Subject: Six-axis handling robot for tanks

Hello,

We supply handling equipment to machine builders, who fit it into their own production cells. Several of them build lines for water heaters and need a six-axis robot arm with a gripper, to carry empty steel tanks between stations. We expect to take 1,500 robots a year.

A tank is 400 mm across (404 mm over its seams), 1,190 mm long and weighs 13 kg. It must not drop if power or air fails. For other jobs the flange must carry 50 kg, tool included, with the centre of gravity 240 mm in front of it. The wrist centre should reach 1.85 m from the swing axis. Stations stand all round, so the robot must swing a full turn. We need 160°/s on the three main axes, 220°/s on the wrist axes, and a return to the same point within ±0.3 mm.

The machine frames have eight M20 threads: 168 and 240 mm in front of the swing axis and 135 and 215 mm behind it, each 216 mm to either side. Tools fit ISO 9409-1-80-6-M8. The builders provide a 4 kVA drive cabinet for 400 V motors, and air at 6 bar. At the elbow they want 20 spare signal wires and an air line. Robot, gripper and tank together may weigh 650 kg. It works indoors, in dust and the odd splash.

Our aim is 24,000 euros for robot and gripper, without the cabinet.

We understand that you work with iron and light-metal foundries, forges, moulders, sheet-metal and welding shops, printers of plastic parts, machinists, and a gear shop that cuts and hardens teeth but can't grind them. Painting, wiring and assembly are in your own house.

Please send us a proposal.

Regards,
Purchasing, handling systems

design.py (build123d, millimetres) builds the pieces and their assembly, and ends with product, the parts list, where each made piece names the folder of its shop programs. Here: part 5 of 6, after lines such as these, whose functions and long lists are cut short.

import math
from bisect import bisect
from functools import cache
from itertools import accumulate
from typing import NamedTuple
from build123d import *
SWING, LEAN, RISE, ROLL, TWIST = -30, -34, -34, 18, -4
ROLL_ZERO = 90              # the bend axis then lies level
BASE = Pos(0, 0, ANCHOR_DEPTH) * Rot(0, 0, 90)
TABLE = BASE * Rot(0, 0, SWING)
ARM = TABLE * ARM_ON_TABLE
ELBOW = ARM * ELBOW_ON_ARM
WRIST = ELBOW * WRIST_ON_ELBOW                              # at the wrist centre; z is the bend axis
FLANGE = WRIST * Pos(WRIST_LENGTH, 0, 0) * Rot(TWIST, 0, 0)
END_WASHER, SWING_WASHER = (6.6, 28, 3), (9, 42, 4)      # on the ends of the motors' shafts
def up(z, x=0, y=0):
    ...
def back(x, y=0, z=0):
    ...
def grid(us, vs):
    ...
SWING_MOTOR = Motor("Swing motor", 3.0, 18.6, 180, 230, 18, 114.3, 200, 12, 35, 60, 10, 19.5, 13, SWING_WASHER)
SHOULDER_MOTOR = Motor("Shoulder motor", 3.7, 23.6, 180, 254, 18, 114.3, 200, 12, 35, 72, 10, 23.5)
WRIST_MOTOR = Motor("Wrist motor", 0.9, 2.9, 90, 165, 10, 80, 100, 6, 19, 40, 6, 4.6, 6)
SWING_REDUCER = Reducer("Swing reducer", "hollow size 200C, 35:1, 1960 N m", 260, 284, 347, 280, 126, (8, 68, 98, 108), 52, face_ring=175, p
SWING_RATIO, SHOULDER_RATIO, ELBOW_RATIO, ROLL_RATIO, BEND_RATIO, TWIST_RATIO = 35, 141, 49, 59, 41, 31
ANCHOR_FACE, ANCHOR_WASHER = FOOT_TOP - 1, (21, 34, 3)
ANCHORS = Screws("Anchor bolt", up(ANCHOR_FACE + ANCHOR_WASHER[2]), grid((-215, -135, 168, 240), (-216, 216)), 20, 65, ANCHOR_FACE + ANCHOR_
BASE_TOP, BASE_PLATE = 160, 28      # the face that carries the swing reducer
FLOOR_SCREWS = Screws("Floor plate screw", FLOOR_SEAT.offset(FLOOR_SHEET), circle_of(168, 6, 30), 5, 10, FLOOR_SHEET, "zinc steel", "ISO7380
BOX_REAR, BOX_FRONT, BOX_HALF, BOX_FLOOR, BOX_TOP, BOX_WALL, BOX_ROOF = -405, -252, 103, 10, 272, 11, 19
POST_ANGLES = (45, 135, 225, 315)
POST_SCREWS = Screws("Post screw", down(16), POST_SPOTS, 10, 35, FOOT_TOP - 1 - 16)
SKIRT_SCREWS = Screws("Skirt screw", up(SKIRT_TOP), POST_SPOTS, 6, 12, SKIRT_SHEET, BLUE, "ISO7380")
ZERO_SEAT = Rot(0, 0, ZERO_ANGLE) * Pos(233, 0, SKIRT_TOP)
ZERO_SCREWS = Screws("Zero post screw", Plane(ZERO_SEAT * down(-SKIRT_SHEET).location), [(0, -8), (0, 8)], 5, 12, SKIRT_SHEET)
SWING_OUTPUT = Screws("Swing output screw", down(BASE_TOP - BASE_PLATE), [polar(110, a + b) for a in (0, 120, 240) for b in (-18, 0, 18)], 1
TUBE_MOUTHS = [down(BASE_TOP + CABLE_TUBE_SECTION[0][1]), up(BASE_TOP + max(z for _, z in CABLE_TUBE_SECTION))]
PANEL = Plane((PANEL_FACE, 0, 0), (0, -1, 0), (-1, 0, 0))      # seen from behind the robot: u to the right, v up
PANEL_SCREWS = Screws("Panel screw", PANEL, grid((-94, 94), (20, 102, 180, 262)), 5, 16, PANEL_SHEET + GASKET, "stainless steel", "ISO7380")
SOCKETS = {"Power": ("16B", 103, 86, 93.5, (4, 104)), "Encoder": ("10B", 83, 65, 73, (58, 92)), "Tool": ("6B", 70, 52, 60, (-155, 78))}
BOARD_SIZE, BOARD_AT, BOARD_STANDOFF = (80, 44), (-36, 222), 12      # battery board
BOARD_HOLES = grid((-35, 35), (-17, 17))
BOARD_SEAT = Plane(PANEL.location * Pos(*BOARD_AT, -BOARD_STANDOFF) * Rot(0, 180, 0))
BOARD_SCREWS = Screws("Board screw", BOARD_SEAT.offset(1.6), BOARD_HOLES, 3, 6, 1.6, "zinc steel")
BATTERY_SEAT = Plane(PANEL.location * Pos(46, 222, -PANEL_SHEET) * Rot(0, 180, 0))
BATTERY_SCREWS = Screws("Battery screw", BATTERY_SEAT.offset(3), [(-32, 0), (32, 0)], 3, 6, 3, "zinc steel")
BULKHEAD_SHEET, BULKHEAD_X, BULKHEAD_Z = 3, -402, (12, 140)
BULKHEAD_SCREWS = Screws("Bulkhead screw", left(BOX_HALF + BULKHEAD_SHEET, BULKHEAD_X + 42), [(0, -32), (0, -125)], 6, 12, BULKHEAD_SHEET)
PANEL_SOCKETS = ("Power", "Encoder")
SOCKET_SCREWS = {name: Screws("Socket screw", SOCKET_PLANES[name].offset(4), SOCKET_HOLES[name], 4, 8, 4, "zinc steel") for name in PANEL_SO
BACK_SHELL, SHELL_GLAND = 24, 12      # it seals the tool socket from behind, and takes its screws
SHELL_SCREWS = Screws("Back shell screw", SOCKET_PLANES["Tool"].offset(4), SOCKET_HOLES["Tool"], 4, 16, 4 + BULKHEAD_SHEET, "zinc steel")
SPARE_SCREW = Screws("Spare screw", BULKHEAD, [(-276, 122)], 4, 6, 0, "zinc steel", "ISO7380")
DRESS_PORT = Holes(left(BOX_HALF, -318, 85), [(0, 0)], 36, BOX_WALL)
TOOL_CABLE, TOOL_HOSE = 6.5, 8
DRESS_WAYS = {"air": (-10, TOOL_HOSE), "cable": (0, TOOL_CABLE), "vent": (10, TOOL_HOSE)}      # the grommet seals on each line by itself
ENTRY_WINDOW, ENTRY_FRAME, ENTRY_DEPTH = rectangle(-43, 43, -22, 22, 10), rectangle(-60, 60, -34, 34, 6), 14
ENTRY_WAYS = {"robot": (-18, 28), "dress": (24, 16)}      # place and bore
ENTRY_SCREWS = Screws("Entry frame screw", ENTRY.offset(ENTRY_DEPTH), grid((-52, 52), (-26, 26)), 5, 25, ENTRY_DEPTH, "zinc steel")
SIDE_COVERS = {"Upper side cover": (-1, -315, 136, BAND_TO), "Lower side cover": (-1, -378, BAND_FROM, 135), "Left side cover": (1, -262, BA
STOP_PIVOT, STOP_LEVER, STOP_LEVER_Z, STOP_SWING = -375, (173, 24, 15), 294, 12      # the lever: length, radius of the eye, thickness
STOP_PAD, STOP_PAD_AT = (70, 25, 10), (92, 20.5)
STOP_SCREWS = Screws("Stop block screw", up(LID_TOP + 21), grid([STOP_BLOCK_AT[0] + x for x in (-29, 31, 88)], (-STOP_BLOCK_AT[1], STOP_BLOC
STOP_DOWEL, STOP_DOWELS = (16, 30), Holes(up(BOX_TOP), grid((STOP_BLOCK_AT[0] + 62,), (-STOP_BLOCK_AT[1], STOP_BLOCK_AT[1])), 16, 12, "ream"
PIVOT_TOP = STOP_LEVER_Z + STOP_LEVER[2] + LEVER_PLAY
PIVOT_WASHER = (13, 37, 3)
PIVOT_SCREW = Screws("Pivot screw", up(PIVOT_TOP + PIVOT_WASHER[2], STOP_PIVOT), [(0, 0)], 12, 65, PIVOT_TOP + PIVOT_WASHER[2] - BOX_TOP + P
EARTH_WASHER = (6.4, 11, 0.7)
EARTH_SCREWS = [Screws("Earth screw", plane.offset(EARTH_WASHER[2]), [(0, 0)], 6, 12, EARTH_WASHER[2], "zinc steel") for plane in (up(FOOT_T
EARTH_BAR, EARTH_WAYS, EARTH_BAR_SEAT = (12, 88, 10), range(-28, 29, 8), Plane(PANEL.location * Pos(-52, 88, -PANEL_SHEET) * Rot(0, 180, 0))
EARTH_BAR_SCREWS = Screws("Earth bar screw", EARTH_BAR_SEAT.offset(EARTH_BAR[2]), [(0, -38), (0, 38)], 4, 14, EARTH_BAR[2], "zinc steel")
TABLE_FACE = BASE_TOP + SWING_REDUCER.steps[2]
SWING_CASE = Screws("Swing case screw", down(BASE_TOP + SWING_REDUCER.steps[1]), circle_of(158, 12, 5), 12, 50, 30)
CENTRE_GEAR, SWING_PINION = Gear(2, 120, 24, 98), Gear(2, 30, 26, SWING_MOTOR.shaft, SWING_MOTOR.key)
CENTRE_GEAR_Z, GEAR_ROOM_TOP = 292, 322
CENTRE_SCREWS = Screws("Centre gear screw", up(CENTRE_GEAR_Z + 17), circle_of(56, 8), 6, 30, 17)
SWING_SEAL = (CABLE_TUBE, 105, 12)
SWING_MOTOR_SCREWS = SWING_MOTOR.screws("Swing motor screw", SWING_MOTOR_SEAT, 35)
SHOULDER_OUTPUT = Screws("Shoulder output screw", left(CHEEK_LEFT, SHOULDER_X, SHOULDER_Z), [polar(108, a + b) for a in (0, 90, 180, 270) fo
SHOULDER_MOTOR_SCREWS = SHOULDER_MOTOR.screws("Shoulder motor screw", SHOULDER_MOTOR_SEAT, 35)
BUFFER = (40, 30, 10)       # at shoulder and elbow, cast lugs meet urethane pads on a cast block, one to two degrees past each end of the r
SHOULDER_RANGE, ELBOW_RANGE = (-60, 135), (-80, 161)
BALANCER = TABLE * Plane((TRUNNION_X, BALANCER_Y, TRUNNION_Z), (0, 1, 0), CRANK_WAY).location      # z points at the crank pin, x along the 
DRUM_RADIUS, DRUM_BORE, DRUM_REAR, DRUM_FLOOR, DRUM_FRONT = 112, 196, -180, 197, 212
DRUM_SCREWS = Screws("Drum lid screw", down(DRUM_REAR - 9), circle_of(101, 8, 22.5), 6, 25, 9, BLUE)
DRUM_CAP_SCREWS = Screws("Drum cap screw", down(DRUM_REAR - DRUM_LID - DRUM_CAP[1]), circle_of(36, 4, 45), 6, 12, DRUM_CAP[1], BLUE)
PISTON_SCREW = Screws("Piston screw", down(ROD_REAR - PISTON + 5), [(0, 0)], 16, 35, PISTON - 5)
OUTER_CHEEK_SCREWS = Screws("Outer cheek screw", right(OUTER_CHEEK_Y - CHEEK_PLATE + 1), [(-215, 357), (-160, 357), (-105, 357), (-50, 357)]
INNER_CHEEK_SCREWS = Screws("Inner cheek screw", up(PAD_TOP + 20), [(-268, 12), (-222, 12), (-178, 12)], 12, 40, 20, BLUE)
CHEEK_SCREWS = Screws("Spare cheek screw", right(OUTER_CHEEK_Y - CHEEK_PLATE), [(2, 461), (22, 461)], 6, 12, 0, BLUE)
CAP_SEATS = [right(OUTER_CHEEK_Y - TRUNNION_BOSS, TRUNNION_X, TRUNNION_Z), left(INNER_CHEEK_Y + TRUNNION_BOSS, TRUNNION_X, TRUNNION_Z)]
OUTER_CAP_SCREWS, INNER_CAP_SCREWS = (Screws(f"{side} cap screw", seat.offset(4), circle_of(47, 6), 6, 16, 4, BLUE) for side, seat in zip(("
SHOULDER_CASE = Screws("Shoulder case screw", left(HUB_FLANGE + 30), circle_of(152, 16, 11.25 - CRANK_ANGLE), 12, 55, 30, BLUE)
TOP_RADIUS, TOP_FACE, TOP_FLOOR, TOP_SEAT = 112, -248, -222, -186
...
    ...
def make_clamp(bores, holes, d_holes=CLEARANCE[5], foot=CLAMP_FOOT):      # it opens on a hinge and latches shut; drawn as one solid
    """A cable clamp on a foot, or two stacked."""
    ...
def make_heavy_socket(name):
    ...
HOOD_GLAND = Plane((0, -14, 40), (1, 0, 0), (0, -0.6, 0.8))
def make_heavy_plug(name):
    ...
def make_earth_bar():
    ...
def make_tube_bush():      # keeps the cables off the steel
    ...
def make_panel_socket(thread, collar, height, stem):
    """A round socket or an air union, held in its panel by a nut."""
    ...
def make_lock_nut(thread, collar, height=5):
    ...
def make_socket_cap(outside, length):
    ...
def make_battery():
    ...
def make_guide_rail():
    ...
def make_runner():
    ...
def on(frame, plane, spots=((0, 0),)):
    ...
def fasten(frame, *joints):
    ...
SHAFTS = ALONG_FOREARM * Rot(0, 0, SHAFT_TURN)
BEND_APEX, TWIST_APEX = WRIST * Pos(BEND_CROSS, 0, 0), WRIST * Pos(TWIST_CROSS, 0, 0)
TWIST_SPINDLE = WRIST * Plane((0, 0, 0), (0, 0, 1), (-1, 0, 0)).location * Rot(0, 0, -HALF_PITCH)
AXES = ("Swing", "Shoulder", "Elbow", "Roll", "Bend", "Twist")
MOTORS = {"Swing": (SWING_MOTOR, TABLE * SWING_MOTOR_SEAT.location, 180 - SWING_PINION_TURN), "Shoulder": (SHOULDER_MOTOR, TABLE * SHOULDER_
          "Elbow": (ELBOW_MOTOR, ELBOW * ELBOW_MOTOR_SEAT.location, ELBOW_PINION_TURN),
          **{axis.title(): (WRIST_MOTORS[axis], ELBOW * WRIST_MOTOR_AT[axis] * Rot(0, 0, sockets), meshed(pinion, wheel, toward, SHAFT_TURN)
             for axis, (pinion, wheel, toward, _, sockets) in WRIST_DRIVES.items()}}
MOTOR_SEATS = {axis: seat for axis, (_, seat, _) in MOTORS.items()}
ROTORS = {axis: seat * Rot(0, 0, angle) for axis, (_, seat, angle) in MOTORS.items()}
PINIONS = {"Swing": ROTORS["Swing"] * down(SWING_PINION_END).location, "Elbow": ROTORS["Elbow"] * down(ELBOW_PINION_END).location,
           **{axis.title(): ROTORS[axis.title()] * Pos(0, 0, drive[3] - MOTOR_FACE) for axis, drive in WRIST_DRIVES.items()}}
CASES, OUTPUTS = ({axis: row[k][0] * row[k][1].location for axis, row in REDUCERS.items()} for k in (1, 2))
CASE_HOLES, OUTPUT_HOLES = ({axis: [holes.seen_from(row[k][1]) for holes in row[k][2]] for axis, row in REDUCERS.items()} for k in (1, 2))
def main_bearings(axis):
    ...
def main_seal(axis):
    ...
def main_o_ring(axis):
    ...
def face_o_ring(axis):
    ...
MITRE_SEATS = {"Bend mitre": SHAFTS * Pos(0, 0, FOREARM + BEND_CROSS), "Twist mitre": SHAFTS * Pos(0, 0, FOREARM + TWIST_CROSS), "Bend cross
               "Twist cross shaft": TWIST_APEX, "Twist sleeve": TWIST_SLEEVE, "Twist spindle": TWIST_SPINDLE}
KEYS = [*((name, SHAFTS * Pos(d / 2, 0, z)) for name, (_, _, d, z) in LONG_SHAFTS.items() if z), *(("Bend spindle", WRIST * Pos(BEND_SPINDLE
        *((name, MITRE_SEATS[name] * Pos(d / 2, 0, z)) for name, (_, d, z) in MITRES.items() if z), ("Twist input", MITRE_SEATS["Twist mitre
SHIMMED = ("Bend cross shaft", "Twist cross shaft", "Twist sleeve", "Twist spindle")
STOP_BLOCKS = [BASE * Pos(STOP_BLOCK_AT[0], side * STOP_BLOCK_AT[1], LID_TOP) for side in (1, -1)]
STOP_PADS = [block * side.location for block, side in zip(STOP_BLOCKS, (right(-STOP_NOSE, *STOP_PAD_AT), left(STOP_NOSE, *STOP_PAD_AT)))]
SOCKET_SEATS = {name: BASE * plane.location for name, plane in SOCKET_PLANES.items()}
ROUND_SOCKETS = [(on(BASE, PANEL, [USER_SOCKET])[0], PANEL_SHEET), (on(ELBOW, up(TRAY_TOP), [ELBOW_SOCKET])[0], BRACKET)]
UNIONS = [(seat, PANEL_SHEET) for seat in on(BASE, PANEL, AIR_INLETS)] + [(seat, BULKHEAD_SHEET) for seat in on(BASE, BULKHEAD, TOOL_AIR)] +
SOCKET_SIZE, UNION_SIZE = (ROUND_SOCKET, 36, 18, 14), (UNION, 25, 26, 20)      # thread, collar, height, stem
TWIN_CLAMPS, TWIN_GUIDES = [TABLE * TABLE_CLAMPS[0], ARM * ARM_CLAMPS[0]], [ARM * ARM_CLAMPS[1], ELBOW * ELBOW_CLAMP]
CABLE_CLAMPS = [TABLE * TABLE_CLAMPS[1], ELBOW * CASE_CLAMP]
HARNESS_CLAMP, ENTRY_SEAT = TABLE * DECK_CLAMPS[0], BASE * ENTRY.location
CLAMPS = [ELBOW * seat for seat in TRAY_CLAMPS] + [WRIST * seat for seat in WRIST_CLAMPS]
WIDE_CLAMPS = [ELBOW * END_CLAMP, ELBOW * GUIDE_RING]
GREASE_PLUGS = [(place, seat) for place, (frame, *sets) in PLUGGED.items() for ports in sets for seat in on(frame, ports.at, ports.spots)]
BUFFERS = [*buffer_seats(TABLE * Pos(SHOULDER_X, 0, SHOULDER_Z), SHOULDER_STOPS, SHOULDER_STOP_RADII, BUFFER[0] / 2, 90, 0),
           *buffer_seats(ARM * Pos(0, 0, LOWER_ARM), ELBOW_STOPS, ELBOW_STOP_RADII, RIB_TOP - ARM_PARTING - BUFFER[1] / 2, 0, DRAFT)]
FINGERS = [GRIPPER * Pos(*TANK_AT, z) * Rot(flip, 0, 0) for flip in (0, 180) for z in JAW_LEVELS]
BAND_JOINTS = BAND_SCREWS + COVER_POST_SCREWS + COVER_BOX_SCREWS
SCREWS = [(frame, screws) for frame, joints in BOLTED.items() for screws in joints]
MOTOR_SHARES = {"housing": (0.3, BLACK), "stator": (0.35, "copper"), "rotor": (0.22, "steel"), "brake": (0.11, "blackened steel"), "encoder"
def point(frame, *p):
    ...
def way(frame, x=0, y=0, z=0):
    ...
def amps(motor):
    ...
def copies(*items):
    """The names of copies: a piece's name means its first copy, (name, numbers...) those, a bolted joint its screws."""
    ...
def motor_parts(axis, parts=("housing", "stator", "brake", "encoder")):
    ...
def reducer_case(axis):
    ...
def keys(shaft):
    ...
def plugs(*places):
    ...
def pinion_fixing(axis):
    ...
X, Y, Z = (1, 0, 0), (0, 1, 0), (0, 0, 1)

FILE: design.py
# the two links, the axis, the range from the home pose, the angle as drawn, degrees a second, rated and peak N m
# Stretched out, even with 50 kg on top of this gripper, the elbow holds 1310 N m and the shoulder 2650; the rest up to the peak speeds them up.
# Roll and twist have the bare wrist's two turns; with the dress pack on, a program keeps to one
MAIN_AXES = {"Swing": ("base", "turntable", BASE, Z, (-180, 180), SWING, 180, 1960, 4900), "Shoulder": ("turntable", "lower arm", ARM, Y, SHOULDER_RANGE, LEAN, 178, 2800, 7000),
             "Elbow": ("lower arm", "upper arm", ELBOW * Pos(0, TOP_SEAT, 0), (0, -1, 0), ELBOW_RANGE, RISE, 178, 1420, 2900), "Roll": ("upper arm", "wrist", CASES["Roll"], Z, (-360, 360), ROLL - ROLL_ZERO, 250, 230, 650),
             "Bend": ("wrist", "hand", WRIST, Z, (-125, 125), 0, 250, 216, 600), "Twist": ("hand", "flange", FLANGE, X, (-360, 360), TWIST, 360, 150, 400)}
# the link that carries a shaft, and its axis; what it follows, at which ratio, and the two pieces that mesh
# The wrist is a differential: the bend train also turns with the roll, and the twist train with roll and bend. Each follows its own axis only
TRAINS = {"swing input": ("turntable", TABLE * Pos(0, 0, TABLE_FACE), Z, "swing", -SWING_RATIO, "Swing reducer input", "Swing reducer output"),
          "swing rotor": ("turntable", PINIONS["Swing"], Z, "swing input", -CENTRE_GEAR.teeth / SWING_PINION.teeth, "Swing pinion", "Centre gear"),
          "shoulder rotor": ("turntable", ARM, Y, "shoulder", 1 - SHOULDER_RATIO, "Shoulder reducer input", "Shoulder reducer case"),
          "elbow input": ("upper arm", CASES["Elbow"], Z, "elbow", -ELBOW_RATIO, "Elbow reducer input", "Elbow reducer output"),
          "elbow rotor": ("upper arm", ROTORS["Elbow"], Z, "elbow input", -ELBOW_WHEEL.teeth / ELBOW_PINION.teeth, "Elbow pinion", "Elbow wheel"),
          "roll tube": ("upper arm", CASES["Roll"], Z, "roll", ROLL_RATIO, "Roll reducer input", "Roll reducer output"),
          "roll rotor": ("upper arm", ROTORS["Roll"], Z, "roll tube", -ROLL_WHEEL.teeth / ROLL_PINION.teeth, "Roll pinion", "Roll wheel"),
          "bend spindle": ("wrist", WRIST, Z, "bend", BEND_RATIO, "Bend reducer input", "Bend reducer output"),
          "idler": ("wrist", TWIST_APEX * Pos(0, 0, BEND_LAYER), Z, "bend spindle", -SPINDLE_WHEEL.teeth / IDLER.teeth, "Idler", "Spindle wheel"),
          "bend cross shaft": ("wrist", BEND_APEX, Z, "idler", -IDLER.teeth / CROSS_PINION.teeth, "Cross pinion", "Idler"),
          "bend tube": ("wrist", BEND_APEX, X, "bend cross shaft", -1, "Bend mitre", "Bend cross shaft"),
          "bend rotor": ("upper arm", ROTORS["Bend"], Z, "bend tube", -SHAFT_WHEEL.teeth / MOTOR_PINION.teeth, "Bend pinion", "Bend wheel"),
          "twist spindle": ("hand", CASES["Twist"], Z, "twist", TWIST_RATIO, "Twist reducer input", "Twist reducer output"),
          "twist sleeve": ("hand", WRIST, Z, "twist spindle", 1, "Twist sleeve", "Twist spindle"),
          "twist cross shaft": ("wrist", TWIST_APEX, Z, "twist sleeve", -WRIST_WHEEL.teeth / CROSS_PINION.teeth, "Cross pinion-2", "Sleeve wheel"),
          "twist rod": ("wrist", TWIST_APEX, X, "twist cross shaft", -1, "Twist mitre", "Twist cross shaft"),
          "twist rotor": ("upper arm", ROTORS["Twist"], Z, "twist rod", -TWIST_WHEEL.teeth / MOTOR_PINION.teeth, "Twist pinion", "Twist wheel")}


def joint(name, carrier, link, frame, axis, kind="hinge", **more):
    return {"name": name, "type": kind, "on": carrier, "moves": link, "at": point(frame), "axis": way(frame, *axis), **more}


def joints():
    return [*(joint(axis.lower(), *row[:4], range=[end - row[5] for end in row[4]]) for axis, row in MAIN_AXES.items()),
            joint("grip", "flange", "jaw", GRIPPER * Pos(CYLINDER_X, RUNNER_Y), (0, -1, 0), "slide", range=[0, JAW_STROKE - JAW_RESERVE]),
            joint("trailing stop", "base", "stop lever", BASE * Pos(STOP_PIVOT, 0, STOP_LEVER_Z), Z, range=[-STOP_SWING, STOP_SWING]),
            joint("trunnion", "turntable", "drum", BALANCER, X), joint("balancer stroke", "drum", "rod", BALANCER * Pos(0, 0, DRUM_FLOOR), Z, "slide"),
            *(joint(name, row[0], name, *row[1:3]) for name, row in TRAINS.items())]


def drives():
    coupled = {"Bend": {"with": "roll"}, "Twist": {"with": "bend"}}      # the twist motor turns with the roll too
    piston, rod = (AIR_BAR / 10 * math.pi * d * d / 4 for d in (CYLINDER_BORE, CYLINDER_ROD))
    return [*({"joint": axis.lower(), "by": motor_parts(axis, ["stator", "rotor"]), "speed": row[6], "rated": row[7], "peak": row[8], "brake": True, **coupled.get(axis, {})} for axis, row in MAIN_AXES.items()),
            {"joint": "grip", "by": copies("Cylinder body", "Cylinder rod"), "speed": 300, "rated": round(piston - rod), "peak": round(piston)}]


# ---------------------------------------------------------------- order of assembly
def put(frame, move, *items):
    """The pieces come in from where "move" would take them; several moves lead round a corner."""
    if isinstance(move, list):
        return {"put": copies(*items), "path": [way(frame, *leg) for leg in move]}
    move = Vector(move) if isinstance(move, tuple) else Vector(0, 0, move)
    return {"put": copies(*items), "from": way(frame, *move.normalized()), "travel": round(move.length)}


def drive_in(*bolted):
    return [put(frame * screws.at.location, screws.length + 5, screws) for wanted in bolted for frame, screws in SCREWS if screws is wanted]


def one_by_one(screws):
    return [step | {"put": [name]} for step in drive_in(screws) for name in step["put"]]


def group(name, first, *steps):
    return {"group": name, "steps": [{"put": copies(*first) if isinstance(first, list) else copies(first)}, *steps]}


def bearing(name, k=1):
    return f"{name} inner-{k}", f"{name} outer-{k}"


def put_key(shaft, k=0, then=None):
    name = keys(shaft)[k]
    return put(KEYS[int(name[4:]) - 1][1], [(4, 0, 0), (0, 0, then)] if then else (10, 0, 0), name)


def whole_reducer(axis):
    return [*reducer_case(axis), f"{axis} reducer output", f"{axis} reducer input"]


def put_plugs(place, travel=20):
    return [put(seat, travel, ("Grease plug", k)) for k, (other, seat) in enumerate(GREASE_PLUGS, 1) if other == place]


def motor_group(axis):
    washer, screw = pinion_fixing(axis)
    return group(f"{axis.lower()} motor", motor_parts(axis, MOTOR_SHARES), put(ROTORS[axis], 80, f"{axis} pinion"), put(ROTORS[axis], 20, washer), *drive_in(screw))


def shaft_group(shaft, bearings):
    return group(shaft.lower(), shaft, put(MITRE_SEATS[shaft], -70, ("Mitre shim", SHIMMED.index(shaft) + 1)), *(put(MITRE_SEATS[shaft], -70, *bearing(bearings, k)) for k in (1, 2)))


def fittings(seat, sockets, unions):
    return put(seat, 30, ("Round socket", *sockets), ("Air union", *unions)), put(seat, -25, ("Socket nut", *sockets), ("Union nut", *unions))


def base_order():
    panel, board = BASE * PANEL.location, BASE * BOARD_SEAT.location
    return [{"put": copies("Base")}, *put_plugs("Base"), *bolt_on("Earth washer-2", EARTH_SCREWS[1]),
            group("cable tube", "Cable tube", *(put(BASE * mouth.location, 30, ("Tube bush", k)) for k, mouth in enumerate(TUBE_MOUTHS, 1))), put(BASE, 40, "@cable tube"), put(BASE, 20, ("Band post", 1, 2, 3, 4)), *drive_in(POST_SCREWS),
            group("skirt", "Skirt", put(BASE, 20, "Zero post"), *drive_in(ZERO_SCREWS)), put(BASE, 90, "@skirt"), *drive_in(SKIRT_SCREWS),
            put(BASE, 10, "Stop plate"), put(BASE, 25, "Stop pivot", ("Stop dowel", 1, 2)), put(BASE, 20, "Stop lever"), put(BASE, 10, "Pivot washer"), *drive_in(PIVOT_SCREW),
            *(step for k in (1, 2) for step in (group(f"stop {k}", f"Stop block-{k}", put(STOP_PADS[k - 1], 20, f"Stop pad-{k}")), put(BASE, 20, f"@stop {k}"))), *drive_in(STOP_SCREWS),
            group("swing reducer", whole_reducer("Swing"), put(TABLE, 50, "Swing O-ring"), put(TABLE, -10, "Swing face O-ring"), put(TABLE, 20, "Centre gear"), *drive_in(CENTRE_SCREWS)),
            group("turntable", "Turntable", put(TABLE, -90, "Tube seal"), put(TABLE, -70, "@swing reducer"), *drive_in(SWING_CASE), *put_plugs("Turntable"), put(TABLE, 20, "Harness clamp"), *drive_in(DECK_CLAMP_SCREWS)),
            put(TABLE, 200, "@turntable"), *drive_in(SWING_OUTPUT), put(BASE, -20, "Floor plate"), *drive_in(FLOOR_SCREWS),
            group("panel", "Connector panel", put(panel, 20, ("Standoff", 1, 2, 3, 4)), *(step for name in PANEL_SOCKETS for step in bolt_on(f"{name} socket", SOCKET_SCREWS[name])), *fittings(panel, [1], [1, 2]),
                  put(board, 20, "Battery board"), put(board, 20, "Battery", "Earth bar"), *drive_in(BOARD_SCREWS, BATTERY_SCREWS, EARTH_BAR_SCREWS)),
            put(BASE, (0, 20, 0), "Grommet"), group("bulkhead", "Bulkhead", *fittings(panel, [], [3, 4]), *drive_in(SPARE_SCREW)),
            put(BASE, (0, 20, 0), "@bulkhead"), *drive_in(BULKHEAD_SCREWS)]


def shoulder_order():
    return [group("lower arm", "Lower arm", put(ARM, (0, 30, 0), "Shoulder O-ring"), put(ARM, (0, 40, 0), *whole_reducer("Shoulder")), *drive_in(SHOULDER_CASE),
                  put(ARM, (0, 10, 0), "Shoulder face O-ring"), *put_plugs("arm hub", 140), *(put(BUFFERS[k - 1], 15, ("Buffer", k)) for k in (3, 4))),
            put(ARM, (0, -40, 0), "@lower arm"), *drive_in(SHOULDER_OUTPUT), put(ARM, (0, 90, 0), *motor_parts("Shoulder", MOTOR_SHARES)), *drive_in(SHOULDER_MOTOR_SCREWS),
            *(put(BUFFERS[k - 1], 15, ("Buffer", k)) for k in (1, 2)), group("rod end", "Rod end", put(BALANCER, -50, "Rod nut")),
            group("rod", "Balancer rod", put(BALANCER, -30, "Spring plate"), *drive_in(PISTON_SCREW)),
            group("balancer", "Balancer drum", put(BALANCER, 50, "Rod bush"), put(BALANCER, -400, "Outer spring", "Middle spring", "Inner spring"), put(BALANCER, -450, "@rod"), put(BALANCER, 40, "@rod end"),
                  put(BALANCER, -20, "Drum lid"), *drive_in(DRUM_SCREWS)),
            # The rod end is screwed in under a press, and pinned with the arm upright, while a jack screw in the place of the cap holds the rod out
            put(BALANCER, -100, "@balancer"), put(ARM, (0, -110, 0), "Crank pin"), put(ARM, (-20, 0, 0), "Crank set screw"), *bolt_on("Drum cap", DRUM_CAP_SCREWS),
            put(ARM, (0, -40, 0), "Outer cheek"), put(ARM, (0, -40, 0), ("Cheek dowel", 1, 2)), *drive_in(OUTER_CHEEK_SCREWS, CHEEK_SCREWS),
            put(TABLE, [(0, 21, 0), (0, 0, 120)], "Inner cheek"), put(TABLE, 40, ("Cheek dowel", 3, 4)), *drive_in(INNER_CHEEK_SCREWS), motor_group("Swing"), put(TABLE, 100, "@swing motor"), *drive_in(SWING_MOTOR_SCREWS),
            *(put(TABLE * seat.location, 30, *items) for k, seat in enumerate(CAP_SEATS, 1) for items in (bearing("Trunnion bearing", k), [f"Trunnion cap-{k}"], plugs(f"cap {k}"))),
            *drive_in(OUTER_CAP_SCREWS, INNER_CAP_SCREWS)]


def wrist_order():
    return [group("twist spindle", "Twist spindle", *(put(TWIST_SPINDLE, -120, *items) for items in
                                                      (["Mitre shim-4"], bearing("Twist spindle bearing"), ["Backing shim-2"], ["Sleeve ring-2"], ["Spindle shim"], bearing("Twist tail bearing")))),
            shaft_group("Twist sleeve", "Sleeve bearing"), shaft_group("Bend cross shaft", "Bend cross bearing"), shaft_group("Twist cross shaft", "Twist cross bearing"),
            group("twist reducer", whole_reducer("Twist"), put(WRIST, (20, 0, 0), "Flange dowel")),
            group("hand", "Bend housing", put(WRIST, (140, 0, 0), "@twist spindle"), put(WRIST, (50, 0, 0), "Keeper ring-2"), *drive_in(SPINDLE_KEEPER_SCREWS), put_key("Twist spindle", then=-40),
                  put(WRIST, (50, 0, 0), "@twist reducer"), *drive_in(TWIST_CASE), put(WRIST, (20, 0, 0), "Tool flange"), *drive_in(TWIST_OUTPUT),
                  *put_plugs("Bend housing")),
            group("twist input", "Twist input", put(SHAFTS, 50, "Twist mitre shim"), put_key("Twist input"), put(SHAFTS, 60, "Twist mitre"), put(SHAFTS, 20, *bearing("Twist nose bearing")),
                  put(SHAFTS, -150, *bearing("Twist input bearing"))),
            group("bend input", "Bend mitre", *(put(SHAFTS, -110, *items) for items in (["Twist needle bearing"], ["Bend mitre shim"], bearing("Bend input bearing"), ["Bend input ring"]))),
            group("roll reducer", whole_reducer("Roll"), put(SHAFTS, 50, "Bend needle bearing")),
            group("idler", "Idler", put(WRIST, 20, *bearing("Idler bearing"))), group("bend spindle", "Bend spindle", put_key("Bend spindle", 1)),
            group("wrist cover", "Wrist cover", put(WRIST, 20, *bearing("Bend spindle bearing"))),
            group("wrist", "Wrist fork", put(WRIST, [(3.5, 0, 0), (0, 0, 12.5), (160, 0, 0)], "@hand"), put(WRIST, -40, *bearing("Support bearing")), put(WRIST, 50, *whole_reducer("Bend")), *drive_in(BEND_OUTPUT),
                  put(WRIST, -70, "@twist sleeve"), put(WRIST, -40, "Keeper ring"), *drive_in(SLEEVE_KEEPER_SCREWS),
                  put(SHAFTS, -130, "Nose wave spring"), put(SHAFTS, -130, "@twist input"), put(SHAFTS, -150, "@bend input"),
                  put(WRIST, -70, "@twist cross shaft"), put(WRIST, -70, "@bend cross shaft"), put(WRIST, -45, "Cross keeper"), *drive_in(CROSS_KEEPER_SCREWS),
                  put(WRIST, -45, "Backing shim"), *(put_key(shaft, then=-40) for shaft in ("Twist sleeve", "Twist cross shaft", "Bend cross shaft")),
                  *(put(WRIST, -45, name) for name in ("Sleeve wheel", "Sleeve ring", "Cross pinion-2", "@idler", "Cross shaft shim", "Cross pinion", ("Cross shaft ring", 1, 2))),
                  put(WRIST, 190, "@bend spindle"), put_key("Bend spindle", then=-30), put(WRIST, -30, "Spindle wheel"), put(WRIST, -20, ("Cover dowel", 1, 2)), put(WRIST, -30, "@wrist cover"), *drive_in(COVER_SCREWS),
                  put(WRIST, 40, "Bend cap"), *drive_in(BEND_CASE), put(SHAFTS, -130, "@roll reducer"), *drive_in(ROLL_OUTPUT), put(SHAFTS, -100, "Roll housing"), *drive_in(ROLL_CASE),
                  put(ELBOW * MARK_SEAT, 20, "Roll mark"), *drive_in(MARK_SCREWS), *put_plugs("Wrist fork"))]


def elbow_order():
    return [group("elbow reducer", whole_reducer("Elbow"), put(ELBOW, (0, 60, 0), "Elbow O-ring"), put(ELBOW, (0, -10, 0), "Elbow face O-ring"), put(ELBOW, (0, 30, 0), "Elbow wheel")), *(motor_group(axis) for axis in AXES[2:]),
            group("elbow", "Elbow housing", put(ELBOW, (0, -70, 0), "@elbow reducer"), *drive_in(ELBOW_CASE), put(ELBOW, (0, 60, 0), "@elbow motor"), *drive_in(ELBOW_MOTOR_SCREWS),
                  *put_plugs("Elbow housing")),
            put(ELBOW, (0, 40, 0), "@elbow"), *drive_in(ELBOW_OUTPUT), *put_plugs("arm top", 40),
            # The roll tube enters the seal from its dry side, thin end first, and the bearing is pressed on over the last 17 mm only.
            group("forearm", "Forearm", put(SHAFTS, -30, "Shaft seal"), put(SHAFTS, 600, "Roll tube"), put(SHAFTS, -150, *bearing("Roll tube bearing")), put(SHAFTS, -140, "Roll tube ring"),
                  put(SHAFTS, -140, "Tube keeper"), *drive_in(TUBE_KEEPER_SCREWS)),
            put(SHAFTS, 150, "@forearm"), *one_by_one(FOREARM_SCREWS),
            group("roll wheel", "Roll wheel", put(SHAFTS, -30, *bearing("Rear tube bearing"))), group("bend wheel", "Bend wheel", put(SHAFTS, -20, *bearing("Bend wheel bearing"))),
            group("twist rod", "Twist rod", put(SHAFTS, 30, "Twist coupling")),
            group("shafts", "Bend tube", put(SHAFTS, 30, "Bend coupling"), put(SHAFTS, -70, "@roll wheel"), put_key("Bend tube", then=-30), put(SHAFTS, -30, "@bend wheel"), put(SHAFTS, 700, "@twist rod"),
                  put_key("Twist rod"), *(put(SHAFTS, -30, *items) for items in (["Twist wheel"], bearing("Rear rod bearing"), ["Rod ring"]))),
            put(SHAFTS, -700, "@shafts"), group("motor plate", "Motor plate", put(SHAFTS, 20, "Wave spring")), put(SHAFTS, -20, ("Plate dowel", 1, 2)), put(SHAFTS, -30, "@motor plate"), *drive_in(PLATE_SCREWS),
            *wrist_order(), put(SHAFTS, 90, "@wrist"), *one_by_one(WRIST_SCREWS),
            *(put(SHAFTS, -100, f"@{axis} motor") for axis in WRIST_DRIVES), *drive_in(*WRIST_MOTOR_SCREWS)]

def gripper_order():
    return [group("neck", "Gripper neck", put(FLANGE, (-20, 0, 0), ("Neck dowel", 1, 2)), put(FLANGE, (-20, 0, 0), "Tool adapter"), *drive_in(NECK_SCREWS)),
            put(FLANGE, (20, 0, 0), "Tool dowel"), put(FLANGE, (30, 0, 0), "@neck"), *drive_in(TOOL_SCREWS), put(GRIPPER, (20, 0, 0), ("Neck dowel", 3, 4)),
            *(group(f"finger {k}", f"Finger-{k}", put(GRIPPER, 20, ("Jaw pad", 2 * k - 1, 2 * k))) for k in range(1, 5)),
            group("gripper", "Gripper plate", put(GRIPPER, (20, 0, 0), "Jaw block"), *drive_in(JAW_BLOCK_SCREWS), put(GRIPPER, (20, 0, 0), ("Guide rail", 1, 2)), *drive_in(GUIDE_RAIL_SCREWS),
                  put(GRIPPER, (0, -220, 0), ("Runner", 1, 2)), put(GRIPPER, (-20, 0, 0), *GRIPPER_UNITS, "Gripper clamp"), *drive_in(UNIT_SCREWS, GRIPPER_CLAMP_SCREWS)),
            put(GRIPPER, (20, 0, 0), "@gripper"), *drive_in(GRIPPER_SCREWS), put(GRIPPER, (60, 0, 0), "Cylinder body", "Cylinder rod"), *drive_in(CYLINDER_SCREWS),
            put(GRIPPER, (40, 0, 0), "Jaw carriage"), *drive_in(CARRIAGE_SCREWS, ROD_SCREW), *(put(seat, (0, 20, 0), f"@finger {k}") for k, seat in enumerate(FINGERS, 1)), *drive_in(*FINGER_SCREWS)]


def bolt_on(item, screws):
    frame = next(frame for frame, other in SCREWS if other is screws)
    return put(frame * screws.at.location, 15, item), *drive_in(screws)


def dress_order():
    return [*bolt_on("Table bracket", TABLE_BRACKET_SCREWS), put(TABLE, (0, -15, 0), "Twin clamp"), *bolt_on("Cable clamp", TABLE_CLAMP_SCREWS),
            put(ARM, (0, -15, 0), "Lower arm plate"), *bolt_on("Upper arm plate", ARM_PLATE_SCREWS), put(ARM, (0, -15, 0), "Twin clamp-2"), *bolt_on("Twin guide", ARM_CLAMP_SCREWS),
            *bolt_on("Elbow bracket", ELBOW_BRACKET_SCREWS), *bolt_on("Twin guide-2", ELBOW_CLAMP_SCREWS),
            *bolt_on("Guide bracket", GUIDE_SCREWS), *bolt_on("Cable clamp-2", CASE_CLAMP_SCREWS), *bolt_on("Wide clamp-2", GUIDE_RING_SCREWS),
            group("tray", "Tray", *fittings(ELBOW, [2], [5]), put(ELBOW, -20, "Outrigger"), *drive_in(OUTRIGGER_SCREWS), *bolt_on("Wide clamp", END_CLAMP_SCREWS), *bolt_on(("Clamp", 1, 2), TRAY_CLAMP_SCREWS)),
            *bolt_on("@tray", TRAY_SCREWS), *bolt_on("Coupling", COUPLING_SCREWS),
            group("rail", "Wrist rail", put(WRIST, -15, *HANGERS), *drive_in(HANGER_SCREWS), *bolt_on(("Clamp", 3, 4), WRIST_CLAMP_SCREWS)), *bolt_on("@rail", RAIL_SCREWS)]


def closing_order():
    panel = BASE * PANEL.location
    return [put(panel, -15, "Back shell"), *bolt_on("Tool socket", SHELL_SCREWS), put(panel, 160, "Entry frame"), *drive_in(ENTRY_SCREWS),
            put(panel, 20, "Panel gasket"), put(panel, 45, "@panel"), *drive_in(PANEL_SCREWS), put(panel, 35, *(f"{name} plug" for name in SOCKETS), "Socket cap"), put(ELBOW, 30, "Socket cap-2"),
            *(put(BASE, (0, 20 * cover[0], 0), name) for name, cover in SIDE_COVERS.items()), *(put(BASE * Rot(0, 0, a), (20, 0, 0), ("Band", k)) for k, a in enumerate((-90, 0, 90), 1)),
            *drive_in(*BAND_JOINTS), *bolt_on("Earth washer", EARTH_SCREWS[0]), *(put(BASE, ANCHORS.length + 5, ("Anchor washer", k)) for k in range(1, len(ANCHORS.spots) + 1)),
            *one_by_one(ANCHORS), put(GRIPPER, 700, "Tank")]


# ---------------------------------------------------------------- wiring
# Supply, from the cabinet (4 kVA): six amplifiers give 400 V three-phase, 13.3, 16.9, 8.2 and 3 x 2.1 A, and the safety board 24 V, 4.8 A, to the six brakes, all through the power socket.
# The stop button drops the cabinet's two contactors and the brake supply. The encoders take 5 V, 0.15 A each, and answer on a screened pair through the encoder socket;
# the battery board keeps their counts at 3.6 V. The gripper's valve and switches take 24 V, 0.3 A, through the tool socket and the dress pack.
# The valve opens the jaws while it is powered: without power they close. The rod lock has its own line from the regulator, ahead of the valve, so it is free on both strokes.
# If the air fails, the valve's inlet check holds the grip while the lock springs on. The second air inlet on the panel is a plugged spare.
# Every core of the robot's harness is insulated for 600 V. Encoder, battery and user signals run in screened cables, whose screens end on their sockets' shells.
PHASES = {"Swing": 2.5, "Shoulder": 4, "Elbow": 1.5, "Roll": 0.75, "Bend": 0.75, "Twist": 0.75}      # mm2, insulated for 150 C; swing and shoulder have the 40 A contacts
ENCODER_CORES = [("5V", "red", 0.15), ("0V", "black", 0.15), ("DATA+", "blue", 0.01), ("DATA-", "white", 0.01)]
TOOL_CORES = [("+24V", "brown", 0.3), ("0V", "blue", 0.3), ("OPEN", "black", 0.1), ("OPENED", "white", 0.01), ("CLOSED", "grey", 0.01), ("PRESSURE", "pink", 0.01)]
BATTERY_CORES, USER_COLOURS = [("BAT", "orange"), ("GND", "grey")], ["white", "brown", "green", "yellow", "grey", "pink"]
M8_COLOURS = {1: "brown", 2: "white", 3: "blue", 4: "black"}      # IEC 61076-2-104: +24 V, second signal, 0 V, signal


def end(on, by, frame, at, out, **more):
    return {"on": copies(on)[0], "by": by, "at": point(frame, *at), "out": way(frame, *out), **more}


def contacts(on, by, frame, out, spots, **more):
    return end(on, by, frame, (0, 0, 0), out, pins={str(n): point(frame, *spot, 0) for n, spot in enumerate(spots, 1)}, **more)


def open_end(at, out):
    return {"by": "open", "at": point(BASE, *at), "out": way(BASE, *out)}


def held(clamp, seat, height=CLAMP_LOW):
    return {"by": clamp, "at": point(seat, 0, 0, height), "along": way(seat, *X)}


def stacked(bundle, height):
    """The frame and the clamps that hold both the robot's harness and the dress pack."""
    return {"duct": {"by": "Entry frame-1", "at": point(ENTRY_SEAT, ENTRY_WAYS[bundle][0], 0, ENTRY_DEPTH / 2), "along": way(BASE, *X), "after": "Entry frame-1"},
            "deck": held("Harness clamp-1", HARNESS_CLAMP, height),
            "cheek": held("Twin clamp-1", TWIN_CLAMPS[0], height), "hub": held("Twin clamp-2", TWIN_CLAMPS[1], height)}


def breakout(frame, at, along):
    return {"at": point(frame, *at), "along": way(frame, *Vector(along).normalized())}


def via(frame, *points):
    return [point(frame, *p) for p in points]


def covered(cover, *route):
    return {"via": list(route), "cover": cover}


def hose(start, finish, d=TOOL_HOSE, colour="black"):
    return {"kind": f"PU hose {d}x{d * 0.65:.2g} {colour}", "d": d, "from": start, "to": finish}


def tool_cable(start, finish):
    return {"kind": "6x0.34 robot cable", "d": TOOL_CABLE, "from": start, "to": finish, "cores": [[net, str(k), str(k), colour, amps] for k, (net, colour, amps) in enumerate(TOOL_CORES, 1)]}


def robot_harness():
    inward = (0, 0, -1)
    power, encoders, bar = SOCKET_SEATS["Power"], SOCKET_SEATS["Encoder"], BASE * EARTH_BAR_SEAT.location
    user = [spot for spot in grid(*[(-7, -3.5, 0, 3.5, 7)] * 2) if any(spot)]
    ends = {"heavy": contacts("Power socket", "solder", power * Pos(0, 18, -8), inward, grid((-10, 0, 10), (-9, 5)) + [(0, 19)], amps=40, mm2=6),
            "power": contacts("Power socket", "solder", power * Pos(0, -18, -8), inward, grid((-10.5, -3.5, 3.5, 10.5), range(-15, 16, 6)), amps=10, mm2=2.5),
            "encoders": contacts("Encoder socket", "solder", encoders * Pos(0, 0, -8), inward, grid(range(-10, 11, 4), range(-25, 26, 10)), amps=10, mm2=2.5),
            "earth": contacts("Earth bar", "screw", bar * Pos(0, 0, EARTH_BAR[2]), Z, grid((0,), EARTH_WAYS), mm2=10),
            "bond": end("Earth screw-2", "ring M6", BASE * EARTH_SCREWS[1].at.location, (0, 0, 0), (-1, 0, 0)), "battery": {"board": "Battery board-1", "ref": "J3"},
            **{name: contacts(f"Round socket-{k + 1}", "solder", ROUND_SOCKETS[k][0] * Pos(0, 0, -SOCKET_SIZE[3]), inward, user) for k, name in enumerate(("user in", "user out"))},
            "air in": end("Air union", "fitting", UNIONS[0][0], (0, 0, -UNION_SIZE[3]), inward), "air out": end("Air union-5", "fitting", UNIONS[4][0], (0, 0, -UNION_SIZE[3]), inward)}
    # Only fine single wires, thin cables and a hose pass the swing axis, loose in their sleeve and with a loop in the base, so that they bear its twist.
    wires = [["PE", "heavy.7", "earth.7", "4 mm2 green-yellow ETFE flex 600 V", 0], ["PE", "earth.8", "bond.1", "4 mm2 green-yellow ETFE flex 600 V", 0]]
    cables, used = [hose("air in", "air out", 10)], {"heavy": 0, "power": 0, "earth": 0}
    cables += [{"kind": "6x0.5 screened ETFE robot cable 600 V", "d": 5.8, "from": "user in", "to": "user out",
                "cores": [[f"USER{n}", str(n), str(n), colour, 2] for n, colour in enumerate(USER_COLOURS, first)]} for first in range(1, len(user), len(USER_COLOURS))]
    for k, (axis, (motor, seat, _)) in enumerate(MOTORS.items()):
        size, housing, (supply, encoder) = PHASES[axis], motor_parts(axis)[0], motor.sockets()
        ends[f"{axis} power"] = end(housing, "M23 6" if motor.square > 100 else "M17 6", seat, supply, X, keyed="labelled by axis")
        ends[f"{axis} encoder"] = end(housing, "M12 8", seat, encoder, X, keyed="labelled by axis")
        leads = [*((f"{axis} {phase}", "heavy" if size > 2 else "power", f"{size} mm2 {colour} ETFE flex 600 V", amps(motor)) for phase, colour in zip("UVW", ("red", "white", "blue"))),
                 ("PE", "earth", f"{size} mm2 green-yellow ETFE flex 600 V", 0), *((f"{axis} BRAKE{pole}", "power", f"0.5 mm2 {colour} ETFE flex 600 V", 0.8) for pole, colour in (("+", "orange"), ("-", "black")))]
        for n, (net, start, wire, load) in enumerate(leads, 1):
            used[start] += 1
            wires.append([net, f"{start}.{used[start]}", f"{axis} power.{n}", wire, load])
        # The battery's leads stay on the panel: each shares a spare crimp contact of the encoder socket with a core of the third pair.
        wires += [[net, f"battery.{2 * k + n}", f"encoders.{6 * k + 4 + n}", f"AWG26 {colour} ETFE flex 600 V", 0.001] for n, (net, colour) in enumerate(BATTERY_CORES, 1)]
        cores = [*((f"{axis} {net}", colour, load) for net, colour, load in ENCODER_CORES), *((*core, 0.001) for core in BATTERY_CORES)]
        cables.append({"kind": "3x2x0.2 screened twisted pair ETFE robot cable 600 V", "d": 5.2, "from": "encoders", "to": f"{axis} encoder",
                       "cores": [[net, str(6 * k + n), str(n), colour, load] for n, (net, colour, load) in enumerate(cores, 1)]})
    holds = stacked("robot", CLAMP_LOW) | {"bracket": held("Cable clamp-1", CABLE_CLAMPS[0]), "arm": held("Twin guide-1", TWIN_GUIDES[0]), "elbow": held("Twin guide-2", TWIN_GUIDES[1]),
                                  "case": held("Cable clamp-2", CABLE_CLAMPS[1]), "turntable": breakout(TABLE, (-260, 97, 393), (-7, 1, 0)),
                                  "shoulder": breakout(TABLE, (20, 268, 385), (3, 0, -1)), "rear": breakout(ELBOW, (150, 162, 171), (-1, 0, 0)),
                                  "front": breakout(ELBOW, (320, 10, 100), Y), "low": breakout(ELBOW, (20, 150, 100), (-2, -1, -2)), "high": breakout(ELBOW, (-42, 172, 258), (0, -1, 4))}
    # Each run to the panel lies in a service loop: the panel draws 160 off, or folds down flat with its inner face up, and nothing is unplugged.
    runs = [covered("ties", "heavy", 300, *via(BASE, (-360, 5, 165), (-335, 10, 215), (-305, -5, 165)), "duct"),
            covered("ties", "power", 290, *via(BASE, (-362, 15, 55), (-340, 60, 42), (-315, 20, 45)), "duct"),
            covered("ties", "encoders", 290, *via(BASE, (-352, -68, 125), (-335, -45, 172), (-322, -18, 125)), "duct"),
            covered("ties", "earth", 300, *via(BASE, (-358, 55, 125), (-335, 45, 170), (-312, 10, 125)), "duct"),
            ["bond", 350, *via(BASE, (-315, 70, 225), (-350, 80, 200), (-345, 80, 125)), "earth"], covered("sleeve", "battery", 190, *via(BASE, (-368, -15, 185), (-378, -38, 130)), "encoders"),
            covered("ties", "user in", 340, *via(BASE, (-345, -55, 200), (-305, -55, 200), (-295, -72, 140), (-320, -55, 85)), "duct"),
            ["air in", 330, *via(BASE, (-325, 55, 195), (-290, 20, 205), (-285, -20, 170), (-315, -25, 115)), "duct"],
            covered("grey sleeve", "duct", 1080, *via(BASE, (-115, -22, 48), (-55, -85, 42), (25, -110, 40), (98, -65, 40), (92, 10, 48), (30, 22, 75), (4, -8, 150)), *via(TABLE, (12, -10, 320), (-25, -5, 415), (-130, 30, 425)), "deck"), covered("sleeve", "deck", 45, "turntable"),
            covered("sleeve", "turntable", 185, "Swing power"), covered("sleeve", "turntable", 270, *via(TABLE, (-292, 92, 440), (-255, 115, 540)), "Swing encoder"),
            covered("sleeve", "turntable", 435, *via(TABLE, (-288, 135, 415), (-215, 210, 440), (-110, 262, 430)), "shoulder"),
            covered("sleeve", "shoulder", 190, "Shoulder power"), covered("sleeve", "shoulder", 160, "Shoulder encoder"),
            covered("sleeve", "turntable", 590, *via(TABLE, (-322, 10, 365), (-315, -130, 350), (-310, -260, 365)), "cheek"), covered("sleeve", "cheek", 209, "bracket"),
            covered("grey sleeve", "bracket", 620, *via(TABLE, (195, -322, 445), (238, -312, 530), (205, -302, 615)), "hub"), covered("sleeve", "hub", 395, *via(ARM, (78, -298, 410)), "arm"),
            covered("grey sleeve", "arm", 568, *via(ARM, (-4, -298, 720), (10, -300, 808), (92, -300, 862)), "elbow"),
            covered("sleeve", "elbow", 410, *via(ELBOW, (312, -245, 135)), "front"), covered("sleeve", "front", 225, "case"), covered("sleeve", "case", 79, "rear"),
            covered("sleeve", "rear", 225, "user out"), ["rear", 265, "air out"], covered("sleeve", "rear", 160, "low"), covered("sleeve", "rear", 238, "high"),
            covered("sleeve", "front", 172, "Elbow power"), covered("sleeve", "front", 228, "Elbow encoder"), covered("sleeve", "low", 115, "Bend power"), covered("sleeve", "low", 145, "Bend encoder"),
            covered("sleeve", "high", 90, "Roll power"), covered("sleeve", "high", 110, "Roll encoder"),
            covered("sleeve", "high", 315, *via(ELBOW, (-55, 95, 335), (-40, -20, 358)), "Twist power"), covered("sleeve", "high", 308, *via(ELBOW, (-78, 70, 305), (-76, -30, 328)), "Twist encoder")]
    return {"name": "Robot", "after": "Coupling-1", "ends": ends, "holds": holds, "runs": runs, "wires": wires, "cables": cables}


def dress_pack():
    inward, nose, tail = (0, 0, -1), ELBOW * Plane((308, 0, 458), (0, 1, 0), (3, 0, 2)).location, ELBOW * back(COUPLING[0][0], 0, TRAY_TOP + CLAMP_LOW).location
    cables = [tool_cable("cable in", "cable out"), hose("air in", "air out"), hose("vent in", "vent out")]
    guides = [point(seat, 0, 0, CLAMP_HIGH) for seat in TWIN_GUIDES]      # the conduit turns and slides in these
    grommet = BASE * DRESS_PORT.at.location
    lower = {"name": "Lower dress pack", "after": "Coupling-1", "cables": cables,
             "ends": {"cable in": end("Tool socket", "solder", SOCKET_SEATS["Tool"], (0, 0, -8), inward), "cable out": end("Coupling", "solder", nose, (0, 0, 0), Z),
                      **{f"{name} in": end(f"Air union-{k + 1}", "fitting", UNIONS[k][0], (0, 0, -UNION_SIZE[3]), inward) for name, k in (("air", 2), ("vent", 3))},
                      **{f"{name} out": end("Coupling", "fitting", nose, (u, 0, 0), Z) for name, u in (("air", -14), ("vent", 14))}},
             "holds": stacked("dress", CLAMP_HIGH) | {"mouth": breakout(TABLE, (-325, -350, 385), (2, -1, 0)), "nose": breakout(ELBOW, (372, -25, 500), (3, -2, 0))},
             "runs": [["cable in", 24, "gland", 87, "cable way", 105, "duct"], ["air in", 180, "air way", 103, "duct"], ["vent in", 155, "vent way", 101, "duct"],
                      covered("sleeve", "duct", 792, *via(BASE, (-70, 10, 98), (-15, 15, 160)), *via(TABLE, (-15, 15, 330), (-40, 20, 455), (-130, 35, 465)), "deck"),
                      covered("sleeve", "deck", 545, *via(TABLE, (-300, 55, 425), (-345, -100, 355), (-365, -260, 350)), "mouth"),
                      covered("conduit 29", "mouth", 170, "cheek", 805, *via(TABLE, (48, -385, 396), (185, -385, 425), (243, -380, 530), (195, -365, 630)), "hub", 1365, guides[0],
                              *via(ARM, (10, -368, 700), (20, -392, 795), (100, -385, 850)), guides[1], *via(ELBOW, (318, -338, 182), (395, -255, 280)), "end"),
                      covered("ties", "end", 215, "nose"), ["nose", 86, "cable out"], ["nose", 83, "air out"], ["nose", 92, "vent out"]]}
    lower["holds"] |= {"end": held("Wide clamp-1", WIDE_CLAMPS[0]),
                       "gland": {"by": "Back shell-1", "at": point(SOCKET_SEATS["Tool"], 0, 0, -BULKHEAD_SHEET - BACK_SHELL - SHELL_GLAND / 2), "along": way(BASE, *X), "after": "Back shell screw-1"},
                       **{f"{name} way": {"by": "Grommet-1", "at": point(grommet, 0, v, 1 - BOX_WALL / 2), "along": way(grommet, *inward)} for name, (v, _) in DRESS_WAYS.items()}}
    # The conduit slides through the ring beside the gear case; its loop behind the elbow stores what the roll needs.
    upper = {"name": "Upper dress pack", "after": "@rail", "cables": cables,
             "ends": {"cable in": end("Coupling", "solder", tail, (0, 0, 0), Z), **{f"{name} in": end("Coupling", "fitting", tail, (u, 0, 0), Z) for name, u in (("air", -11), ("vent", 11))},
                      "cable out": end("Sensor box", "M12 8", GRIPPER, (-22, -443, 10), (0, -1, 0)), "air out": end("Pressure switch", "fitting", GRIPPER, (-25, -175, 22), (0, 0, -1)),
                      "vent out": end("Valve", "fitting", GRIPPER, (-45, -260, -60), Y)},
             "holds": {"tail": breakout(ELBOW, (135, 10, 395), (-3, 1, 0)), **{f"clamp {k}": held(f"Clamp-{k}", seat) for k, seat in enumerate(CLAMPS, 1)},
                       "gripper": held("Gripper clamp-1", GRIPPER * GRIPPER_CLAMP)},
             "runs": [["cable in", 57, "tail"], ["air in", 61, "tail"], ["vent in", 56, "tail"],
                      covered("conduit 23", "tail", 54, "clamp 1", 57, "clamp 2", 1350, *via(ELBOW, (-70, 120, 375), (-110, 205, 270), (-60, 228, 205), (20, 215, 222), (197, 162, 229), (423, 140, 169), (591, 90, 70)),
                              "clamp 3", 269, "clamp 4"),
                      covered("black spiral", "clamp 4", 1100, *via(WRIST, (170, 110, -185), (290, 230, -235), (400, 290, -235), (375, 205, -150), (305, 60, -120)), "gripper"),      # a wrap, as conduit would kink here
                      ["gripper", 510, *via(GRIPPER, (-25, -270, -92), (-25, -440, -75)), "cable out"], ["gripper", 113, "air out"], ["gripper", 158, "vent out"]]}
    return [lower, upper]


def single(name, first, second, cable, *points, **more):
    """A harness of one cable or hose."""
    return {"name": name, "ends": {"a": first, "b": second}, "runs": [["a", *points, "b"]], "cables": [cable | {"from": "a", "to": "b"}], **more}


def small_harnesses():
    rising = (0, 0, 1)
    glands = [end(f"{name} socket", "heavy-duty", seat * HOOD_GLAND.location, (0, 0, 52), Z, drawn=f"{name} plug-1", keyed="shell size") for name, seat in SOCKET_SEATS.items()]
    return [{"name": "Battery leads", "after": "Battery-1", "ends": {"pack": end("Battery", "lead", BASE * BATTERY_SEAT.location, (27, 14, 10), X), "board": {"board": "Battery board-1", "ref": "J1"}},
             "runs": [covered("twisted", "pack", 55, "board")], "wires": [["PACK1", "pack.1", "board.1", "AWG24 red", 0.01], ["GND", "pack.2", "board.2", "AWG24 black", 0.01]]},
            single("Power cable", glands[0] | {"amps": 40, "mm2": 6}, open_end((-370, 191, -83), (0, 0, -1)), {"kind": "7x4 + 24x1.5 screened power cable 600 V black", "d": 24, "amps": amps(SHOULDER_MOTOR)},
                   605, *via(BASE, (-535, 50, -81), (-510, 80, -195), (-455, 126, -240), (-395, 175, -190))),
            single("Encoder cable", glands[1], open_end((-330, -135, -95), (-0.8, 0.3, -0.5)), {"kind": "24x0.2 screened cable black", "d": 16, "amps": 0.15}, 395, *via(BASE, (-520, -45, -47), (-490, -55, -117), (-430, -86, -143))),
            single("Tool cable", glands[2], open_end((-440, 65, -87), (-0.4, 0.9, 0.1)), {"kind": "6x0.75 cable grey", "d": 12, "amps": 0.3}, 225, *via(BASE, (-508, 160, -20), (-484, 135, -66))),
            single("Air supply", end("Air union", "fitting", UNIONS[0][0], (0, 0, UNION_SIZE[2]), Z), open_end((-510, 104, -160), rising), hose("a", "b", 12), 365),
            *(single(f"Air line {k - 1}", end(f"Air union-{k + 1}", "fitting", UNIONS[k][0], (0, 0, UNION_SIZE[2]), Z), open_end((-495, y, -238), rising), hose("a", "b", 10, "blue"), 355) for k, y in ((2, 273), (3, 229))),
            {"name": "Earth lead", "ends": {"stud": end("Earth screw", "ring M6", BASE * EARTH_SCREWS[0].at.location, (0, 0, 0), (-1, 0, 0)), "frame": open_end((-300, -161, -106), rising)},
             "runs": [["stud", 175, "frame"]], "wires": [["PE", "stud.1", "frame.1", "6 mm2 green-yellow"]]}]


def gripper_harnesses():
    air, outward = hose("a", "b", 8, "blue"), (-1, 0, 0)

    def lead(name, unit, at, out, port, nets, *route):
        cores = [[net, str(pin), str(pin), M8_COLOURS[pin], 0.1] for pin, net in nets.items()]
        return single(name, end(unit, "lead", GRIPPER, at, out), end("Sensor box", "M8 4", GRIPPER, (-40, *port), outward, keyed="numbered ports"),
                      {"kind": f"{len(nets)}x0.34 sensor cable black", "d": 5.5, "cores": cores}, *route)

    return [single("Valve supply", end("Pressure switch", "fitting", GRIPPER, (-25, -191, 40), (0, -1, 0)), end("Valve", "fitting", GRIPPER, (-40, -260, 25), Y), air, 76),
            *(single(name, end("Valve", "fitting", GRIPPER, (-62, y, z), outward), end("Cylinder body", "fitting", GRIPPER, (GRIPPER_PLATE, port, z), outward), air, length)
              for name, y, z, port, length in (("Closing line", -290, -24, -222, 175), ("Opening line", -275, -39, -197, 185))),
            single("Lock line", end("Pressure switch", "fitting", GRIPPER, (-45, -140, 34), outward), end("Cylinder body", "fitting", GRIPPER, (GRIPPER_PLATE, -132, -25), outward), hose("a", "b", 6, "blue"), 165),
            lead("Valve lead", "Valve", (-30, -312, -20), (0, -1, 0), (-390, 0), {3: "0V", 4: "OPEN"}, 165),
            lead("Jaw switch lead", "Cylinder body", (GRIPPER_PLATE, -200, -22), outward, (-420, 0), {1: "+24V", 2: "OPENED", 3: "0V", 4: "CLOSED"}, 350, *via(GRIPPER, (-80, -240, 5), (-100, -340, 18))),
            lead("Pressure switch lead", "Pressure switch", (-35, -129, 45), Y, (-390, 55), {1: "+24V", 3: "0V", 4: "PRESSURE"}, 520,
                 *via(GRIPPER, (-55, -88, 60), (-60, -108, 100), (-60, -153, 116), (-65, -211, 87), (-85, -270, 55), (-105, -350, 55)))]


if __name__ == "__main__":
    band_post, band, stop_block, trunnion_cap, cross_pinion, keeper_ring = make_band_post(), make_band(), make_stop_block(), make_trunnion_cap(), make_gear("Cross pinion"), make_keeper_ring()
    finger, jaw_pad, key, stop_pad, buffer, tube_bush = make_finger(), make_jaw_pad(), make_key(), make_pad(STOP_PAD), make_pad(BUFFER), make_tube_bush()
    guide_rail, runner, standoff, earth_washer, end_washer = make_guide_rail(), make_runner(), make_ring(3, 4.2, BOARD_STANDOFF), make_ring(*EARTH_WASHER), make_ring(*END_WASHER)
    round_socket, socket_nut, union, union_nut = make_panel_socket(*SOCKET_SIZE), make_lock_nut(*SOCKET_SIZE[:2]), make_panel_socket(*UNION_SIZE), make_lock_nut(*UNION_SIZE[:2])
    socket_cap, anchor_washer, grease_plug, stop_dowel = make_socket_cap(38, 24), make_ring(*ANCHOR_WASHER), make_grease_plug(), make_ring(0, *STOP_DOWEL, 1)
    cheek_dowel, plate_dowel, cover_dowel = make_ring(0, 8, 30, 0.8), make_ring(0, 6, 20, 0.6), make_ring(0, 4, 12, 0.4)
    twin_clamp, clamp, wide_clamp = make_clamp((SLEEVE, CONDUIT), TWIN_HOLES), make_clamp((THIN_CONDUIT,), SINGLE_HOLES), make_clamp((CONDUIT,), TWIN_HOLES)
    harness_clamp, twin_guide, cable_clamp = make_clamp((TRUNK, DRESS_BUNDLE), SINGLE_HOLES, 5, CLAMP_INSERT), make_clamp((SLEEVE, GUIDE_BORE), TWIN_HOLES), make_clamp((SLEEVE,), TWIN_HOLES)
    wrist_housing, wrist_stator, wrist_rotor, wrist_brake, wrist_encoder = (make(WRIST_MOTOR) for make in (make_motor_housing, make_motor_stator, make_motor_rotor, make_motor_brake, make_motor_encoder))
    assembly = Compound(children=[
        BASE * make_base(),  # Base-1
        *fasten(BASE, ANCHORS),  # Anchor bolt
        *[seat * anchor_washer for seat in on(BASE, up(ANCHOR_FACE), ANCHORS.spots)],  # Anchor washer
        BASE * Pos(0, 0, BASE_TOP) * make_cable_tube(),  # Cable tube-1
        *[BASE * mouth.location * tube_bush for mouth in TUBE_MOUTHS],  # Tube bush
        *[BASE * Rot(0, 0, a) * Pos(POST_MIDDLE, 0) * band_post for a in POST_ANGLES],  # Band post
        *fasten(BASE, POST_SCREWS),  # Post screw
        *[BASE * Rot(0, 0, a) * band for a in (-90, 0, 90)],  # Band
        BASE * make_side_cover("Upper side cover"),  # Upper side cover-1
        BASE * make_side_cover("Lower side cover"),  # Lower side cover-1
        BASE * make_side_cover("Left side cover"),  # Left side cover-1
        *fasten(BASE, *BAND_JOINTS),  # Band screw
        BASE * make_skirt(),  # Skirt-1
        *fasten(BASE, SKIRT_SCREWS),  # Skirt screw
        BASE * ZERO_SEAT * make_zero_post(),  # Zero post-1
        *fasten(BASE, ZERO_SCREWS),  # Zero post screw
        BASE * make_panel_gasket(),  # Panel gasket-1
        BASE * make_connector_panel(),  # Connector panel-1
        *fasten(BASE, PANEL_SCREWS),  # Panel screw
        SOCKET_SEATS["Power"] * make_heavy_socket("Power"),  # Power socket-1
        SOCKET_SEATS["Power"] * make_heavy_plug("Power"),  # Power plug-1
        SOCKET_SEATS["Encoder"] * make_heavy_socket("Encoder"),  # Encoder socket-1
        SOCKET_SEATS["Encoder"] * make_heavy_plug("Encoder"),  # Encoder plug-1
        SOCKET_SEATS["Tool"] * make_heavy_socket("Tool"),  # Tool socket-1
        SOCKET_SEATS["Tool"] * make_heavy_plug("Tool"),  # Tool plug-1
        *fasten(BASE, *SOCKET_SCREWS.values()),  # Socket screw
        SOCKET_SEATS["Tool"] * make_back_shell(),  # Back shell-1
        *fasten(BASE, SHELL_SCREWS),  # Back shell screw
        *[seat * round_socket for seat, _ in ROUND_SOCKETS],  # Round socket
        *[seat * Pos(0, 0, -sheet) * socket_nut for seat, sheet in ROUND_SOCKETS],  # Socket nut
        *[seat * socket_cap for seat, _ in ROUND_SOCKETS],  # Socket cap
        *[seat * union for seat, _ in UNIONS],  # Air union
        *[seat * Pos(0, 0, -sheet) * union_nut for seat, sheet in UNIONS],  # Union nut
        *[seat * standoff for seat in on(BASE, BOARD_SEAT.offset(-BOARD_STANDOFF), BOARD_HOLES)],  # Standoff
        BASE * BOARD_SEAT.location * make_battery_board(),  # Battery board-1
        *fasten(BASE, BOARD_SCREWS),  # Board screw
        BASE * BATTERY_SEAT.location * make_battery(),  # Battery-1
        *fasten(BASE, BATTERY_SCREWS),  # Battery screw
        BASE * make_bulkhead(),  # Bulkhead-1
        BASE * DRESS_PORT.at.location * make_grommet(),  # Grommet-1

        *fasten(BASE, BULKHEAD_SCREWS),  # Bulkhead screw
        *fasten(BASE, SPARE_SCREW),  # Spare screw
        *fasten(BASE, *EARTH_SCREWS),  # Earth screw
        *[BASE * screws.tapped().at.location * earth_washer for screws in EARTH_SCREWS],  # Earth washer
        BASE * EARTH_BAR_SEAT.location * make_earth_bar(),  # Earth bar-1
        *fasten(BASE, EARTH_BAR_SCREWS),  # Earth bar screw
        BASE * make_stop_plate(),  # Stop plate-1
        *[seat * stop_block for seat in STOP_BLOCKS],  # Stop block
        *[seat * stop_pad for seat in STOP_PADS],  # Stop pad
        *fasten(BASE, STOP_SCREWS),  # Stop block screw
        *[seat * stop_dowel for seat in on(BASE, STOP_DOWELS.at.offset(-STOP_DOWELS.depth), STOP_DOWELS.spots)],  # Stop dowel
        BASE * Pos(STOP_PIVOT, 0) * make_stop_pivot(),  # Stop pivot-1
        BASE * Pos(STOP_PIVOT, 0, STOP_LEVER_Z) * make_stop_lever(),  # Stop lever-1
        BASE * Pos(STOP_PIVOT, 0, PIVOT_TOP) * make_ring(*PIVOT_WASHER),  # Pivot washer-1
        *fasten(BASE, PIVOT_SCREW),  # Pivot screw

        CASES["Swing"] * make_reducer_case(SWING_REDUCER, CASE_HOLES["Swing"]),  # Swing reducer case-1
        OUTPUTS["Swing"] * make_reducer_output(SWING_REDUCER, OUTPUT_HOLES["Swing"]),  # Swing reducer output-1
        *main_bearings("Swing"),  # Swing reducer bearing
        main_seal("Swing"),  # Swing reducer seal-1
        main_o_ring("Swing"),  # Swing O-ring-1
        face_o_ring("Swing"),  # Swing face O-ring-1
        CASES["Swing"] * make_swing_input(),  # Swing reducer input-1
        *fasten(BASE, SWING_OUTPUT),  # Swing output screw
        *fasten(TABLE, SWING_CASE),  # Swing case screw
        TABLE * Pos(0, 0, CENTRE_GEAR_Z) * make_centre_gear(),  # Centre gear-1
        *fasten(TABLE, CENTRE_SCREWS),  # Centre gear screw
        TABLE * make_turntable(),  # Turntable-1
        TABLE * Pos(0, 0, GEAR_ROOM_TOP) * make_seal(*SWING_SEAL),  # Tube seal-1
        MOTOR_SEATS["Swing"] * make_motor_housing(SWING_MOTOR),  # Swing motor housing-1
        MOTOR_SEATS["Swing"] * make_motor_stator(SWING_MOTOR),  # Swing motor stator-1
        ROTORS["Swing"] * make_motor_rotor(SWING_MOTOR),  # Swing motor rotor-1
        MOTOR_SEATS["Swing"] * make_motor_brake(SWING_MOTOR),  # Swing motor brake-1
        MOTOR_SEATS["Swing"] * make_motor_encoder(SWING_MOTOR),  # Swing motor encoder-1
        *fasten(TABLE, SWING_MOTOR_SCREWS),  # Swing motor screw
        PINIONS["Swing"] * make_gear("Swing pinion"),  # Swing pinion-1
